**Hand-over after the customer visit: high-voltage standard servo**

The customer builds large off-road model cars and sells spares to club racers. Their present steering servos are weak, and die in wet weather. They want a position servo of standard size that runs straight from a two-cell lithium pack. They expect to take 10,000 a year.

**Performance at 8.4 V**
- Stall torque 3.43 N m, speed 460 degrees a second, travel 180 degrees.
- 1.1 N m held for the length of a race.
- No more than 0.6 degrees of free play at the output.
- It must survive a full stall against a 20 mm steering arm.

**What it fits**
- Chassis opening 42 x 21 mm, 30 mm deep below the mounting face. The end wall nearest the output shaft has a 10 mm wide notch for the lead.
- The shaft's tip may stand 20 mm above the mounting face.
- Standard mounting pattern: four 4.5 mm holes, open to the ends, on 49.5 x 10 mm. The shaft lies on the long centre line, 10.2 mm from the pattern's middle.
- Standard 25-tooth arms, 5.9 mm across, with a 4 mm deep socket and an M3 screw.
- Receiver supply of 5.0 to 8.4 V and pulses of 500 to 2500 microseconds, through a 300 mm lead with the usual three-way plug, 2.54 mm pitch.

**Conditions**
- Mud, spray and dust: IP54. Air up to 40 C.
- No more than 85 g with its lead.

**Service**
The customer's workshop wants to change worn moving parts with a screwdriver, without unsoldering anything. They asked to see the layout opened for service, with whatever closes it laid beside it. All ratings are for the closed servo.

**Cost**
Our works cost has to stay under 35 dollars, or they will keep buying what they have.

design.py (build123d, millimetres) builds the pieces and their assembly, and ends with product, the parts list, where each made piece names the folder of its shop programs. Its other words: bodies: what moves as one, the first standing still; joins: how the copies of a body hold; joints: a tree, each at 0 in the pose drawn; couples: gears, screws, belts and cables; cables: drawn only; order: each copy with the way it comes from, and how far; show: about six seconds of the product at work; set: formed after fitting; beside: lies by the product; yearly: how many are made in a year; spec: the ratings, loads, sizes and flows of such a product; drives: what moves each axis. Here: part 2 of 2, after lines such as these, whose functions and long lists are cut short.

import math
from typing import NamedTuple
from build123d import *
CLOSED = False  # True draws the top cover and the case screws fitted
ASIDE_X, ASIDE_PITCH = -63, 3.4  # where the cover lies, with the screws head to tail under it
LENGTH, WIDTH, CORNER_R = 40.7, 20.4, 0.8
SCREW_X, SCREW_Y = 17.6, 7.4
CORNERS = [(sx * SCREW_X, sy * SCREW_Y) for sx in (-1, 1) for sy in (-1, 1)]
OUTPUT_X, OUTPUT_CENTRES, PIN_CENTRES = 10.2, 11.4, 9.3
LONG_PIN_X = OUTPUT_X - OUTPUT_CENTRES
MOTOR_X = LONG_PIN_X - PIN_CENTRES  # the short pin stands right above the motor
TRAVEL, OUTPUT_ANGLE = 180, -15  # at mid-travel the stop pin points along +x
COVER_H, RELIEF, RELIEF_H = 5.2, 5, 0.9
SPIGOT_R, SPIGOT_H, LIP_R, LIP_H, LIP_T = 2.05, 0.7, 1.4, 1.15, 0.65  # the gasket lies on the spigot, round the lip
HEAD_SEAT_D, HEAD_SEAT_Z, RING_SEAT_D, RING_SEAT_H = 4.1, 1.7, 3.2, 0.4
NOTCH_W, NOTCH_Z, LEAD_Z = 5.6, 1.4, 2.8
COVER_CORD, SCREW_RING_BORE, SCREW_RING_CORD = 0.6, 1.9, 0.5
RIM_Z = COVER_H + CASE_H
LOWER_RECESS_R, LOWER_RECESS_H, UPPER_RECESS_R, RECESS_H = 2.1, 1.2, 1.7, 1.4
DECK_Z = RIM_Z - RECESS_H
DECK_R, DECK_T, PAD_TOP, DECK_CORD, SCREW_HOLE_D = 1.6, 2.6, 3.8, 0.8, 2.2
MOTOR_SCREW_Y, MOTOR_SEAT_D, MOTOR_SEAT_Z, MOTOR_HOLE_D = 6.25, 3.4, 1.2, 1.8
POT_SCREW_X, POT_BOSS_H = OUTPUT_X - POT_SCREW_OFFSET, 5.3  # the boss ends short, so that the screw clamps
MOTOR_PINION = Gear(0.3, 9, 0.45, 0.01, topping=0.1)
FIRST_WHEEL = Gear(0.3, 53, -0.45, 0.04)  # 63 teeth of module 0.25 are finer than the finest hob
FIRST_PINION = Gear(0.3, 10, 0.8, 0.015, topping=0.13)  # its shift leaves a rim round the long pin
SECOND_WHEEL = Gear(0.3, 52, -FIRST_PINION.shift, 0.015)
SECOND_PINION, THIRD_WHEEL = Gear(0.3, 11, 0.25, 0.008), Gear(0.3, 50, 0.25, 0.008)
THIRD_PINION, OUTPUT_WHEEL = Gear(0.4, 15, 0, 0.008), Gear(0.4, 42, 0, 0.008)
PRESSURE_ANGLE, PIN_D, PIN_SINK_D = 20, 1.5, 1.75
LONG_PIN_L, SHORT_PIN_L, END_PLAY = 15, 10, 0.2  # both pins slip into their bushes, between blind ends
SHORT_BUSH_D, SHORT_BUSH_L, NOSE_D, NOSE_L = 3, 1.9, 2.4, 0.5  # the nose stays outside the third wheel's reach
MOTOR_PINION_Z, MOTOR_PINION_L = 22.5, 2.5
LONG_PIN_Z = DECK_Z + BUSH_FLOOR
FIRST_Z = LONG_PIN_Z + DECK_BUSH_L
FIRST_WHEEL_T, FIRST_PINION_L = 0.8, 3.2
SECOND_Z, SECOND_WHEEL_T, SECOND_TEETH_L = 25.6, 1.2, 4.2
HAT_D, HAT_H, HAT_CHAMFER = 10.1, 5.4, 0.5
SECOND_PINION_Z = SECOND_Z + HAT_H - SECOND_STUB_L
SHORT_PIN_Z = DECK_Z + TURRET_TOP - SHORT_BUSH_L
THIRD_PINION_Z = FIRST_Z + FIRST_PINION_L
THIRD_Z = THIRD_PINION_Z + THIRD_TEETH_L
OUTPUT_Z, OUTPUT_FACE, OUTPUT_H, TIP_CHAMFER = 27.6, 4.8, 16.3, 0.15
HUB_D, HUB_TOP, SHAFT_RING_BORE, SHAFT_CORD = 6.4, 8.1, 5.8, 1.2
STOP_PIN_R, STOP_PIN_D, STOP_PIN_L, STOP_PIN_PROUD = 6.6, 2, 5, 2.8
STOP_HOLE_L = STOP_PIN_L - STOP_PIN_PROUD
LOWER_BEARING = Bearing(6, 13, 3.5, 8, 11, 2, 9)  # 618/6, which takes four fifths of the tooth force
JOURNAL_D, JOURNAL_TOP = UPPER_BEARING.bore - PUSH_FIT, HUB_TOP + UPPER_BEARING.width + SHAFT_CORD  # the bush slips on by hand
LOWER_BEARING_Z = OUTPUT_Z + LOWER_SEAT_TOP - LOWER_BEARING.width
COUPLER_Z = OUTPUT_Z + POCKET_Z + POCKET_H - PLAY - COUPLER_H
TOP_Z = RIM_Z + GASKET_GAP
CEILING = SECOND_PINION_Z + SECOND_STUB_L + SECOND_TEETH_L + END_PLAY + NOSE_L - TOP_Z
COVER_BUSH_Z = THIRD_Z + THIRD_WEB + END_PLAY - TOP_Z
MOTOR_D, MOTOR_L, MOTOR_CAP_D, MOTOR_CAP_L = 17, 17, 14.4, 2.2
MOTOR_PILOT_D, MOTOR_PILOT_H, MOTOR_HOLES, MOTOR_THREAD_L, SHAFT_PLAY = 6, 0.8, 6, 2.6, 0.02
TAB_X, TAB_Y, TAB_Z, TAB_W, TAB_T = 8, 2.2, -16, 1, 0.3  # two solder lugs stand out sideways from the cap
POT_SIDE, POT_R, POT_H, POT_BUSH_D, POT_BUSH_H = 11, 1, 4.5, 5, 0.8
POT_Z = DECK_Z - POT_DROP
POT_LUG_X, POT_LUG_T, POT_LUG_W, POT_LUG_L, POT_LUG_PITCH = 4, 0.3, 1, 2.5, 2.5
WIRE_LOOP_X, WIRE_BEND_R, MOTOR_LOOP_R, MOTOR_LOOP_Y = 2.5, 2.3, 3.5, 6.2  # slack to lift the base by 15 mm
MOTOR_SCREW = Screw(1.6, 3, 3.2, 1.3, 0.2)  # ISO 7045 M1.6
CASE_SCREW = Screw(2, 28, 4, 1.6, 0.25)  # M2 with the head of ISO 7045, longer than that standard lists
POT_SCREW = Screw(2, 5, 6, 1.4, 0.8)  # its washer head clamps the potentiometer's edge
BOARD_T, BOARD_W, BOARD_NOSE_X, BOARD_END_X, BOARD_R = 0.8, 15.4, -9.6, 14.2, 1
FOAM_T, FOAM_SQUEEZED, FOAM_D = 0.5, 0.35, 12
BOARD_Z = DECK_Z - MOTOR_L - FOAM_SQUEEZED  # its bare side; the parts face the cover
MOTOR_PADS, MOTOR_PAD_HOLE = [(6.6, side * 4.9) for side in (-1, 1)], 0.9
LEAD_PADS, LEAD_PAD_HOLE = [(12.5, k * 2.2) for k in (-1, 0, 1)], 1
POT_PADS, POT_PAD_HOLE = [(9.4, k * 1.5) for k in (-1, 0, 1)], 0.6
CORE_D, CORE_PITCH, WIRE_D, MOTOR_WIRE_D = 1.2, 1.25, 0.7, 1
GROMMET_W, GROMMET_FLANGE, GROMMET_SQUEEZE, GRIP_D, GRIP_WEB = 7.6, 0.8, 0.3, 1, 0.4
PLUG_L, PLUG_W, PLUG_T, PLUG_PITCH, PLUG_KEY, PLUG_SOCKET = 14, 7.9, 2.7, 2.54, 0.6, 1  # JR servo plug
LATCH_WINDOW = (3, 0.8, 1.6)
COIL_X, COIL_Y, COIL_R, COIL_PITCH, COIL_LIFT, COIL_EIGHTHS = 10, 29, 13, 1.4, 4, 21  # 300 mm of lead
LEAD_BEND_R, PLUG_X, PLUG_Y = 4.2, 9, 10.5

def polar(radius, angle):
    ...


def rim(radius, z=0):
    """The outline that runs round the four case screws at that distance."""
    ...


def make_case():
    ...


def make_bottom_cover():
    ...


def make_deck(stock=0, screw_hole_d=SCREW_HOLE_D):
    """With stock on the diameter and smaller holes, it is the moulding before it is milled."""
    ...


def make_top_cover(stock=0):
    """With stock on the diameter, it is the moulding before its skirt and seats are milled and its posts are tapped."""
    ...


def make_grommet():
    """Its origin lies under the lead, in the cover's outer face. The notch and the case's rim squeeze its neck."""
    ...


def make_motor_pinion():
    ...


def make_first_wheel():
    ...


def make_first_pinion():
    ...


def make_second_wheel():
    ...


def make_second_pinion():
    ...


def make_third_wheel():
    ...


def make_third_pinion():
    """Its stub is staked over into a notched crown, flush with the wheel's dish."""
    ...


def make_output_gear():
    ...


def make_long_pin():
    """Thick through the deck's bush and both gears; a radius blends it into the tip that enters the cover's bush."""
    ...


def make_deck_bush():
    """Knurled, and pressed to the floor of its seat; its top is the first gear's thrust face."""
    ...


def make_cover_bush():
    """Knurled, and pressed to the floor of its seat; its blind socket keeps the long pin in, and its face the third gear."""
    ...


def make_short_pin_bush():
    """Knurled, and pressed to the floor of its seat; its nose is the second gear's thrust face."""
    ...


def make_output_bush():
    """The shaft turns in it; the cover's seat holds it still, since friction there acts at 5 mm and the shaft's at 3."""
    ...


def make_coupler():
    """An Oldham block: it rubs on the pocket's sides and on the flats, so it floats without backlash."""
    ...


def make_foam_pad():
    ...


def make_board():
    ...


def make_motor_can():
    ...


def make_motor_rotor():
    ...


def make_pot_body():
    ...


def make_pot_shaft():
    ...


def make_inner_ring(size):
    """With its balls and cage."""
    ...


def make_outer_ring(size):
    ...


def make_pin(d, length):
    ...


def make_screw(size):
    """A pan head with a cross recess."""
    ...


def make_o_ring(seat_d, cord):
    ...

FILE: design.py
def make_gasket(radius, cord):
    """An O-ring stretched round the rim of that radius."""
    path = rim(radius).face().outer_wire()
    with BuildPart() as gasket:
        with BuildSketch(Plane(path @ 0, z_dir=path % 0)):
            Circle(cord / 2)
        sweep(path=path)
    return gasket.part


def make_plug():
    """It lies on its edge; the cores enter at x = 0, and two chamfers key it."""
    with BuildPart() as plug:
        Box(PLUG_L, PLUG_T, PLUG_W, align=(Align.MIN, Align.MIN, Align.CENTER))
        chamfer(plug.edges().filter_by(Axis.X).group_by(Axis.Y)[0], PLUG_KEY)
        for z in (-PLUG_PITCH, 0, PLUG_PITCH):
            with Locations((PLUG_L, PLUG_T / 2, z)):
                Box(PLUG_L, PLUG_SOCKET, PLUG_SOCKET, mode=Mode.SUBTRACT)
            with Locations((PLUG_L / 2, PLUG_T, z)):
                Box(*LATCH_WINDOW, mode=Mode.SUBTRACT)
    return plug.part


def meshed(gear, mate, mate_angle, toward):
    """The angle at which a gear's teeth enter those of its mate, which lies in the direction `toward`."""
    return (toward + (180 - mate.teeth * (mate_angle - toward - 180)) / gear.teeth) % (360 / gear.teeth)


THIRD_ANGLE = meshed(THIRD_PINION, OUTPUT_WHEEL, OUTPUT_ANGLE, 0)
SECOND_ANGLE = meshed(SECOND_PINION, THIRD_WHEEL, THIRD_ANGLE, 0)
FIRST_ANGLE = meshed(FIRST_PINION, SECOND_WHEEL, SECOND_ANGLE, 180)
MOTOR_ANGLE = meshed(MOTOR_PINION, FIRST_WHEEL, FIRST_ANGLE, 0)


def at(x, y, z, angle=0):
    return Location((x, y, z), (0, 0, angle))


def inverted(x, y, z):
    return Location((x, y, z), (180, 0, 0))


def lead_core(k):
    """Core k (-1, 0, 1): from its pad through the grommet, over and round a coil behind the case, into the plug."""
    pad_x, pad_y = LEAD_PADS[k + 1]
    y, z, mouth = k * CORE_PITCH, CORE_D / 2 + (1 - k) * CORE_PITCH, (LENGTH + GROMMET_FLANGE) / 2
    way = [([pad_x, pad_y, BOARD_Z - BOARD_T - CORE_D / 2], [1, 0, 0]),
           ([SCREW_X, y, LEAD_Z], [1, 0, 0]),
           ([mouth, y, LEAD_Z], [1, 0, 0]),
           ([mouth + LEAD_BEND_R, y + LEAD_BEND_R, LEAD_Z - k * (CORE_PITCH + CORE_D / 2)], [0, 1, 0]),
           ([COIL_X + COIL_R, COIL_Y - COIL_R + LEAD_BEND_R, z + COIL_LIFT], [0, 1, 0])]
    for step in range(COIL_EIGHTHS + 1):
        x, y = polar(COIL_R + COIL_PITCH * step / 8, 45 * step)
        way.append(([COIL_X + x, COIL_Y + y, z + COIL_LIFT * max(0, 1 - step / 2)], [*polar(1, 45 * step + 90), 0]))
    way.append(([PLUG_X, PLUG_Y + PLUG_T / 2, PLUG_W / 2 - k * PLUG_PITCH], [1, 0, 0]))
    return [["frame", point, heading] for point, heading in way]


def pot_wire(k):
    """Wire k (-1, 0, 1): from its lug, round a slack loop, to its pad."""
    (pad_x, pad_y), lug_x, lug_y, lug_z = POT_PADS[k + 1], OUTPUT_X + POT_LUG_X, k * POT_LUG_PITCH, POT_Z - POT_H - POT_LUG_L
    upper, lower = lug_z - WIRE_BEND_R, BOARD_Z + WIRE_BEND_R
    way = [([lug_x, lug_y, lug_z], [0, 0, -1]), ([lug_x - WIRE_BEND_R, lug_y, upper], [-1, 0, 0]), ([WIRE_LOOP_X, pad_y, upper], [-1, 0, 0]),
           ([WIRE_LOOP_X - (upper - lower) / 2, pad_y, (upper + lower) / 2], [0, 0, -1]), ([WIRE_LOOP_X, pad_y, lower], [1, 0, 0]),
           ([pad_x - WIRE_BEND_R, pad_y, lower], [1, 0, 0]), ([pad_x, pad_y, BOARD_Z], [0, 0, -1])]
    return [["frame", point, heading] for point, heading in way]


def motor_wire(side):
    """The wire on that side (-1, 1): from its lug, round a slack loop, to its pad."""
    (pad_x, pad_y), z, r = MOTOR_PADS[side > 0], DECK_Z + TAB_Z, MOTOR_LOOP_R
    way = [([MOTOR_X + TAB_X, side * TAB_Y, z], [1, 0, 0]), ([pad_x + r, side * (TAB_Y + 2 * MOTOR_WIRE_D), z], [1, 0, 0]),
           ([pad_x + 2 * r, pad_y, z + r], [0, 0, 1]), ([pad_x + r, side * MOTOR_LOOP_Y, z + 2 * r], [-1, 0, 0]),
           ([pad_x, pad_y, z + r], [0, 0, -1]), ([pad_x, pad_y, BOARD_Z], [0, 0, -1])]
    return [["frame", point, heading] for point, heading in way]


if CLOSED:
    COVER_PLACE = at(0, 0, TOP_Z)
    SCREW_PLACES = [inverted(x, y, HEAD_SEAT_Z) for x, y in CORNERS]
else:
    COVER_PLACE = at(ASIDE_X, 0, 0, 90)
    LYING = Location(((CASE_SCREW.length - CASE_SCREW.head_h) / 2, 0, CASE_SCREW.head_d / 2), (0, 90, 0))
    SCREW_PLACES = [COVER_PLACE * at(0, (k - 1.5) * ASIDE_PITCH, 0, 180 * k) * LYING for k in range(len(CORNERS))]

if __name__ == "__main__":
    case_screw, motor_screw = make_screw(CASE_SCREW), make_screw(MOTOR_SCREW)
    screw_ring, short_pin_bush = make_o_ring(SCREW_RING_BORE, SCREW_RING_CORD), make_short_pin_bush()
    stop_x, stop_y = polar(STOP_PIN_R, OUTPUT_ANGLE)
    assembly = Compound(children=[
        at(0, 0, COVER_H) * make_case(),  # Case-1
        at(0, 0, 0) * make_bottom_cover(),  # Bottom cover-1
        at(0, 0, DECK_Z) * make_deck(),  # Deck-1
        at(0, 0, RIM_Z + DECK_CORD / 2) * make_gasket(DECK_R + DECK_CORD / 2, DECK_CORD),  # Deck gasket-1
        at(0, 0, COVER_H + (SPIGOT_H + LOWER_RECESS_H) / 2) * make_gasket(LIP_R + COVER_CORD / 2, COVER_CORD),  # Cover gasket-1
        COVER_PLACE * make_top_cover(),  # Top cover-1
        COVER_PLACE * at(LONG_PIN_X, 0, COVER_BUSH_Z) * make_cover_bush(),  # Cover bush-1
        *[place * case_screw for place in SCREW_PLACES],  # Case screw
        *[place * at(0, 0, -SCREW_RING_CORD / 2) * screw_ring for place in SCREW_PLACES],  # Screw O-ring
        at(LONG_PIN_X, 0, LONG_PIN_Z) * make_deck_bush(),  # Deck bush-1
        at(MOTOR_X, 0, SHORT_PIN_Z) * short_pin_bush,  # Short pin bush-1
        COVER_PLACE * inverted(MOTOR_X, 0, CEILING + SHORT_BUSH_L) * short_pin_bush,  # Short pin bush-2
        at(LONG_PIN_X, 0, LONG_PIN_Z) * make_long_pin(),  # Long pin-1
        at(MOTOR_X, 0, SHORT_PIN_Z) * make_pin(PIN_D, SHORT_PIN_L),  # Short pin-1
        at(MOTOR_X, 0, DECK_Z) * make_motor_can(),  # Motor can-1
        at(MOTOR_X, 0, DECK_Z) * make_motor_rotor(),  # Motor rotor-1
        at(MOTOR_X, 0, MOTOR_PINION_Z, MOTOR_ANGLE) * make_motor_pinion(),  # Motor pinion-1
        *[at(MOTOR_X, side * MOTOR_SCREW_Y, DECK_Z + MOTOR_SEAT_Z) * motor_screw for side in (-1, 1)],  # Motor screw
        at(LONG_PIN_X, 0, FIRST_Z, FIRST_ANGLE) * make_first_wheel(),  # First wheel-1
        at(LONG_PIN_X, 0, FIRST_Z, FIRST_ANGLE) * make_first_pinion(),  # First pinion-1
        at(MOTOR_X, 0, SECOND_Z, SECOND_ANGLE) * make_second_wheel(),  # Second wheel-1
        at(MOTOR_X, 0, SECOND_PINION_Z, SECOND_ANGLE) * make_second_pinion(),  # Second pinion-1
        at(LONG_PIN_X, 0, THIRD_Z, THIRD_ANGLE) * make_third_wheel(),  # Third wheel-1
        at(LONG_PIN_X, 0, THIRD_PINION_Z, THIRD_ANGLE) * make_third_pinion(),  # Third pinion-1
        at(OUTPUT_X, 0, OUTPUT_Z, OUTPUT_ANGLE) * make_output_gear(),  # Output gear-1
        at(OUTPUT_X + stop_x, stop_y, OUTPUT_Z + OUTPUT_FACE - STOP_HOLE_L) * make_pin(STOP_PIN_D, STOP_PIN_L),  # Stop pin-1
        at(OUTPUT_X, 0, LOWER_BEARING_Z) * make_inner_ring(LOWER_BEARING),  # Lower bearing inner ring-1
        at(OUTPUT_X, 0, LOWER_BEARING_Z) * make_outer_ring(LOWER_BEARING),  # Lower bearing outer ring-1
        at(OUTPUT_X, 0, OUTPUT_Z + HUB_TOP) * make_output_bush(),  # Output bush-1
        at(OUTPUT_X, 0, OUTPUT_Z + JOURNAL_TOP - SHAFT_CORD / 2) * make_o_ring(SHAFT_RING_BORE, SHAFT_CORD),  # Shaft O-ring-1
        at(OUTPUT_X, 0, COUPLER_Z, OUTPUT_ANGLE) * make_coupler(),  # Coupler-1
        at(OUTPUT_X, 0, POT_Z) * make_pot_body(),  # Potentiometer body-1
        at(OUTPUT_X, 0, POT_Z, OUTPUT_ANGLE) * make_pot_shaft(),  # Potentiometer shaft-1
        inverted(POT_SCREW_X, 0, POT_Z - POT_H) * make_screw(POT_SCREW),  # Potentiometer screw-1
        at(MOTOR_X, 0, DECK_Z - MOTOR_L - FOAM_T) * make_foam_pad(),  # Foam pad-1
        inverted(0, 0, BOARD_Z) * make_board(),  # Board-1
        at(LENGTH / 2, 0, 0) * make_grommet(),  # Grommet-1
        at(PLUG_X, PLUG_Y, PLUG_W / 2) * make_plug(),  # Plug-1
    ])

GEAR_STEEL = {"material": "case-hardening steel 16MnCr5", "finish": "steel"}
NYLON = {"material": "PA6-GF30", "finish": "#1b1b20 plastic"}
SEAL = {"material": "rubber NBR", "finish": "black rubber"}
PINION_STEEL = {"material": "alloy steel 42CrMo4", "finish": "steel"}
BRASS = {"material": "brass C360", "finish": "brass"}
HARD_STEEL = {"material": "bearing steel 100Cr6", "finish": "steel"}
RACE = {"material": "bearing steel 100Cr6", "finish": "chrome"}
GREASE = "synthetic lithium grease NLGI 2 with PTFE, safe on nylon and NBR"  # 0.4 g in a servo
MOTOR = "coreless DC motor 1717, 8.4 V, rated 8 W on a heat sink (3.6 mN m), 30000 rpm; 14 mN m and 5.4 A at stall"
POT = "servo potentiometer 5 kOhm, 11 mm, 270 deg, long life"
B618_6 = f"ball bearing 618/6 6 x 13 x 3.5, open, C0 440 N, filled with {GREASE}"
UP, DOWN = [0, 0, 1], [0, 0, -1]
VOLTS, STALL_AMPS = 8.4, 5.4  # at the board's 4.8 A limit the motor gives 12.5 mN m, so the stall torque and the output bush's friction need a train of 73 % efficiency
STALL_TORQUE, RATED_TORQUE, SPEED = 3.43, 1.1, 460  # N m and degrees a second, of the closed servo
CASE_SCREWS, SCREW_RINGS = ([f"{name}-{k}" for k in (1, 2, 3, 4)] for name in ("Case screw", "Screw O-ring"))
COVER_STEPS = [{"put": ["@top"], "from": UP, "travel": 24}]
SCREW_STEPS = [{"put": [copy], "from": [round(c) for c in Plane(place).z_dir], "travel": travel}
               for copies, travel in ((SCREW_RINGS, 5), (CASE_SCREWS, 34)) for copy, place in zip(copies, SCREW_PLACES)]

product = {
    "name": "High-voltage standard servo",
    "yearly": 10000,
    "pieces": {
        "Case": {"folder": "case", "material": "aluminium 6063-T6", "finish": "#0082ad anodised aluminium"},
        "Bottom cover": {"folder": "bottom_cover", **NYLON},
        "Deck": {"folder": "deck", **NYLON},
        "Top cover": {"folder": "top_cover", **NYLON},
        "Deck bush": {"folder": "deck_bush", **BRASS},
        "Cover bush": {"folder": "cover_bush", **BRASS},
        "Short pin bush": {"folder": "short_pin_bush", **BRASS},
        "Long pin": {"folder": "long_pin", **HARD_STEEL},
        "Motor pinion": {"folder": "motor_pinion", **PINION_STEEL},
        "First wheel": {"folder": "first_wheel", **GEAR_STEEL},
        "First pinion": {"folder": "first_pinion", **GEAR_STEEL},
        "Second wheel": {"folder": "second_wheel", **GEAR_STEEL},
        "Second pinion": {"folder": "second_pinion", **GEAR_STEEL},
        "Third wheel": {"folder": "third_wheel", **GEAR_STEEL},
        "Third pinion": {"folder": "third_pinion", "set": True, **GEAR_STEEL},
        "Output gear": {"folder": "output_gear", **GEAR_STEEL},
        "Coupler": {"folder": "coupler", "material": "acetal (POM)", "finish": "black plastic"},
        "Grommet": {"folder": "grommet", **SEAL},
        "Foam pad": {"folder": "foam_pad", "material": "foam", "finish": "black foam"},
        "Board": {"folder": "board", "material": "FR4", "finish": "green plastic"},
        "Motor can": {"bought": MOTOR, "material": "steel", "finish": "nickel", "grams": 20.7, "threads": [
            {"male": False, "d": MOTOR_SCREW.d, "pitch": 0.35, "from": [0, y, 0], "to": [0, y, -MOTOR_THREAD_L]}
            for y in (-MOTOR_SCREW_Y, MOTOR_SCREW_Y)]},
        "Motor rotor": {"bought": MOTOR, "material": "steel", "finish": "steel", "grams": 0.3},
        "Potentiometer body": {"bought": POT, "material": "PBT-GF30", "finish": "dark green plastic", "grams": 1.5},
        "Potentiometer shaft": {"bought": POT, "material": "stainless steel 303", "finish": "steel", "grams": 0.8},
        "Output bush": {"bought": "bronze bush CuSn8, 6 x 10 x 2.5, turned to size", "material": "bronze CuSn8", "finish": "brass", "grams": 1.1},
        "Lower bearing inner ring": {"bought": B618_6, "grams": 0.9, **RACE},
        "Lower bearing outer ring": {"bought": B618_6, "grams": 1, **RACE},
        "Short pin": {"bought": "precision pin 1.5 h4 x 10, hardened and lapped", "grams": 0.14, **HARD_STEEL},
        "Stop pin": {"bought": "dowel pin ISO8734 2x5, hardened and ground", "grams": 0.12, **HARD_STEEL},
        "Case screw": {"bought": "servo case screw M2 x 28, pan head, cross recess", "material": "steel", "finish": "zinc steel", "grams": 0.7, "threads": [
            {"male": True, "d": CASE_SCREW.d, "pitch": 0.4, "from": [0, 0, 0], "to": [0, 0, -CASE_SCREW.length]}]},
        "Motor screw": {"bought": "ISO7045 M1.6x3", "finish": "blackened steel"},  # driven with thread-locker
        "Potentiometer screw": {"bought": "washer-head tapping screw 2 x 5", "material": "steel", "finish": "zinc steel", "grams": 0.3, "threads": [
            {"male": True, "d": POT_SCREW.d, "pitch": -0.9, "from": [0, 0, 0], "to": [0, 0, -POT_SCREW.length]}]},
        "Shaft O-ring": {"bought": "ORING 5.8x1.2", **SEAL},
        "Screw O-ring": {"bought": "ORING 1.9x0.5", **SEAL},
        "Deck gasket": {"bought": "O-ring 33 x 0.8 NBR", "grams": 0.07, **SEAL},
        "Cover gasket": {"bought": "O-ring 33 x 0.6 NBR", "grams": 0.04, **SEAL},
        "Plug": {"bought": "JR servo plug, 3-way, 2.54 mm, keyed, on a 300 mm lead", "material": "PA6", "finish": "black plastic", "grams": 0.6},
    },
    "bodies": {
        "frame": ["Case-1", "Deck-1", "Bottom cover-1"],
        "rotor": ["Motor rotor-1", "Motor pinion-1"],
        "first gear": ["First wheel-1", "First pinion-1"],
        "second gear": ["Second wheel-1", "Second pinion-1"],
        "third gear": ["Third wheel-1", "Third pinion-1"],
        # Open, the output bush rides on the shaft; closed, the top cover's seat holds it still
        "output shaft": ["Output gear-1", "Stop pin-1", "Lower bearing outer ring-1", "Output bush-1", "Shaft O-ring-1", "Coupler-1",
                         "Potentiometer shaft-1"],
    },
    "joins": [
        ["Deck bush-1", "Deck-1", "press"],
        ["Short pin bush-1", "Deck-1", "press"],
        ["Cover bush-1", "Top cover-1", "press"],
        ["Short pin bush-2", "Top cover-1", "press"],
        ["Deck-1", "Case-1", "press"],
        ["Bottom cover-1", "Case-1", "press"],
        ["Board-1", "Bottom cover-1", "press"],
        ["Lower bearing inner ring-1", "Deck-1", "press"],
        ["Long pin-1", "Deck-1", "rests"],
        ["Short pin-1", "Deck-1", "rests"],
        ["Motor pinion-1", "Motor rotor-1", "press"],
        ["First pinion-1", "First wheel-1", "press"],
        ["Second pinion-1", "Second wheel-1", "press"],
        ["Third pinion-1", "Third wheel-1", "stake"],
        ["Stop pin-1", "Output gear-1", "glue"],
        ["Lower bearing outer ring-1", "Output gear-1", "press"],
        # Each of these rings is smaller than its seat, and grips it
        ["Shaft O-ring-1", "Output gear-1", "press"],
        ["Deck gasket-1", "Deck-1", "press"],
        *[[ring, screw, "press"] for ring, screw in zip(SCREW_RINGS, CASE_SCREWS)],
        ["Potentiometer body-1", "Deck-1", "glue"],
        ["Foam pad-1", "Motor can-1", "glue"],
    ],
    "beside": [] if CLOSED else ["Top cover-1", "Cover bush-1", "Short pin bush-2", *CASE_SCREWS, *SCREW_RINGS],

    "joints": [
        # The range is the controller's; the stop pin meets the top cover's lugs 5 degrees beyond each end
        {"name": "output", "type": "hinge", "on": "frame", "moves": "output shaft", "at": [OUTPUT_X, 0, LOWER_BEARING_Z + LOWER_BEARING.width / 2], "axis": UP,
         "range": [-TRAVEL / 2 - OUTPUT_ANGLE, TRAVEL / 2 - OUTPUT_ANGLE]},
        {"name": "third", "type": "hinge", "on": "frame", "moves": "third gear", "at": [LONG_PIN_X, 0, THIRD_Z], "axis": UP},
        {"name": "second", "type": "hinge", "on": "frame", "moves": "second gear", "at": [MOTOR_X, 0, SECOND_Z + HAT_H], "axis": UP},
        {"name": "first", "type": "hinge", "on": "frame", "moves": "first gear", "at": [LONG_PIN_X, 0, FIRST_Z + FIRST_WHEEL_T], "axis": UP},
        {"name": "motor", "type": "hinge", "on": "frame", "moves": "rotor", "at": [MOTOR_X, 0, DECK_Z], "axis": UP},
    ],
    "couples": [
        {"follows": "third", "drive": "output", "ratio": -OUTPUT_WHEEL.teeth / THIRD_PINION.teeth, "between": ["Third pinion-1", "Output gear-1"]},
        {"follows": "second", "drive": "third", "ratio": -THIRD_WHEEL.teeth / SECOND_PINION.teeth, "between": ["Second pinion-1", "Third wheel-1"]},
        {"follows": "first", "drive": "second", "ratio": -SECOND_WHEEL.teeth / FIRST_PINION.teeth, "between": ["First pinion-1", "Second wheel-1"]},
        {"follows": "motor", "drive": "first", "ratio": -FIRST_WHEEL.teeth / MOTOR_PINION.teeth, "between": ["Motor pinion-1", "First wheel-1"]},
    ],
    "drives": [{"joint": "output", "by": ["Motor can-1", "Motor rotor-1"], "rated": RATED_TORQUE, "peak": STALL_TORQUE, "speed": SPEED, "brake": False}],
    # Battery rail: 5.0 to 8.4 V from the receiver, limited to 4.8 A, by the red (+) and brown (-) cores of 22 AWG to J1.
    # Logic rail: 3.3 V, 10 mA, from the board's regulator, for the controller, the potentiometer and the thermistor.
    # Command: pulses of 500 to 2500 us by the orange core to J1 and the controller.
    # Motor: H-bridge of four MOSFETs, each gate on a push-pull driver; two wires of 24 AWG from M1 to its lugs.
    # Protection: the controller's comparator reads the bridge's shunt and ends each pulse at the limit; a thermistor lies under the motor.
    # The stall test lowers that limit from 4.8 A until the closed servo stops at 3.43 N m.
    # The firmware, which is not written here, closes the loop, opens the bridge without pulses, falls back to the motor's rated current (now 1.4 A) after a second
    # of stall, and lowers that from 70 C on
    # Potentiometer: three wires to RV1, its wiper to the controller's converter. There is no brake, fan or stop button.
    "cables": [
        *[{"d": CORE_D, "finish": f"{colour} plastic", "through": lead_core(k)} for k, colour in ((-1, "brown"), (0, "red"), (1, "orange"))],
        *[{"d": WIRE_D, "finish": f"{colour} plastic", "through": pot_wire(k)} for k, colour in ((-1, "black"), (0, "yellow"), (1, "red"))],
        *[{"d": MOTOR_WIRE_D, "finish": f"{colour} plastic", "through": motor_wire(side)} for side, colour in ((-1, "black"), (1, "red"))],
    ],
    "order": [
        # The first two pinions go in with retaining compound on their flanks; all three bores are then lapped to a plug gauge
        {"group": "gear 1", "steps": [{"put": ["First wheel-1"]}, {"put": ["First pinion-1"], "from": UP, "travel": 4}]},
        {"group": "gear 2", "steps": [{"put": ["Second wheel-1"]}, {"put": ["Second pinion-1"], "from": UP, "travel": 4}]},
        {"group": "gear 3", "steps": [{"put": ["Third pinion-1"]}, {"put": ["Third wheel-1"], "from": UP, "travel": 4}]},
        {"group": "output", "steps": [
            {"put": ["Output gear-1"]},
            {"put": ["Stop pin-1"], "from": UP, "travel": 16},
            {"put": ["Lower bearing inner ring-1", "Lower bearing outer ring-1"], "from": DOWN, "travel": 5}]},
        # Motor and potentiometer get their wires on the bench
        {"group": "motor", "steps": [{"put": ["Motor can-1", "Motor rotor-1"]}, {"put": ["Motor pinion-1"], "from": UP, "travel": 5}]},
        {"put": ["Deck-1"]},
        {"put": ["Deck bush-1", "Short pin bush-1"], "from": UP, "travel": 10},
        # From here on each gear goes in with GREASE in its bore, on its end faces and on its teeth, and the pins go in by hand
        {"put": ["@gear 1"], "from": [0, -1, 0], "travel": 20},
        {"put": ["Long pin-1", "Short pin-1"], "from": UP, "travel": 12},
        {"put": ["@motor"], "from": DOWN, "travel": 12},
        {"put": ["Motor screw-1", "Motor screw-2"], "from": UP, "travel": 20},
        {"put": ["Potentiometer body-1", "Potentiometer shaft-1"], "from": DOWN, "travel": 32},
        {"put": ["Potentiometer screw-1"], "from": DOWN, "travel": 22},
        # The coupler goes on in plain view and is turned to mid-travel; the output gear is rocked until it drops over it
        {"put": ["Coupler-1"], "from": UP, "travel": 10},
        {"put": ["Deck gasket-1"], "from": UP, "travel": 16},
        {"put": ["@gear 2"], "from": UP, "travel": 14},
        {"put": ["@output"], "from": UP, "travel": 12},
        {"put": ["@gear 3"], "from": UP, "travel": 18},
        {"put": ["Output bush-1"], "from": UP, "travel": 10},  # greased
        {"put": ["Shaft O-ring-1"], "from": UP, "travel": 8},  # greased
        {"put": ["Case-1"], "from": DOWN, "travel": 24},  # its motor bore wetted with heat-conducting silicone paste
        {"put": ["Foam pad-1"], "from": DOWN, "travel": 5},
        # The lead is drawn through the loose grommet and soldered to the loose board; both then go into the cover
        {"group": "base", "steps": [
            {"put": ["Bottom cover-1"]},
            {"put": ["Board-1"], "from": UP, "travel": 6},
            {"put": ["Grommet-1"], "from": UP, "travel": 8},
            {"put": ["Cover gasket-1"], "from": UP, "travel": 4}]},
        # The five wires are soldered to the board's open side, and fold into the chamber as the base goes on
        {"put": ["@base"], "from": DOWN, "travel": 8},
        {"group": "top", "steps": [{"put": ["Top cover-1"]}, {"put": ["Cover bush-1", "Short pin bush-2"], "from": DOWN, "travel": 18}]},
        # Drawn open, these steps lay the screws and the top cover down instead of closing the servo
        *(COVER_STEPS + SCREW_STEPS if CLOSED else SCREW_STEPS + COVER_STEPS),
        # The plug comes crimped to its lead, and is laid down last
        {"put": ["Plug-1"], "from": [0, 1, 0], "travel": 20},
    ],
    "show": [
        {"move": {"output": 105}, "seconds": 1.5},
        {"move": {"output": -75}, "seconds": 2.5},
        {"move": {"output": 15}, "seconds": 1.3},
        {"move": {"output": 0}, "seconds": 0.7},
    ],
    "spec": {
        "grams": 74,  # closed, with its lead
        "volts": VOLTS,
        "mates": [["Output gear-1", "M3"]],
        "loads": [{"joint": "output", "newton_metres": STALL_TORQUE}],
    },
}
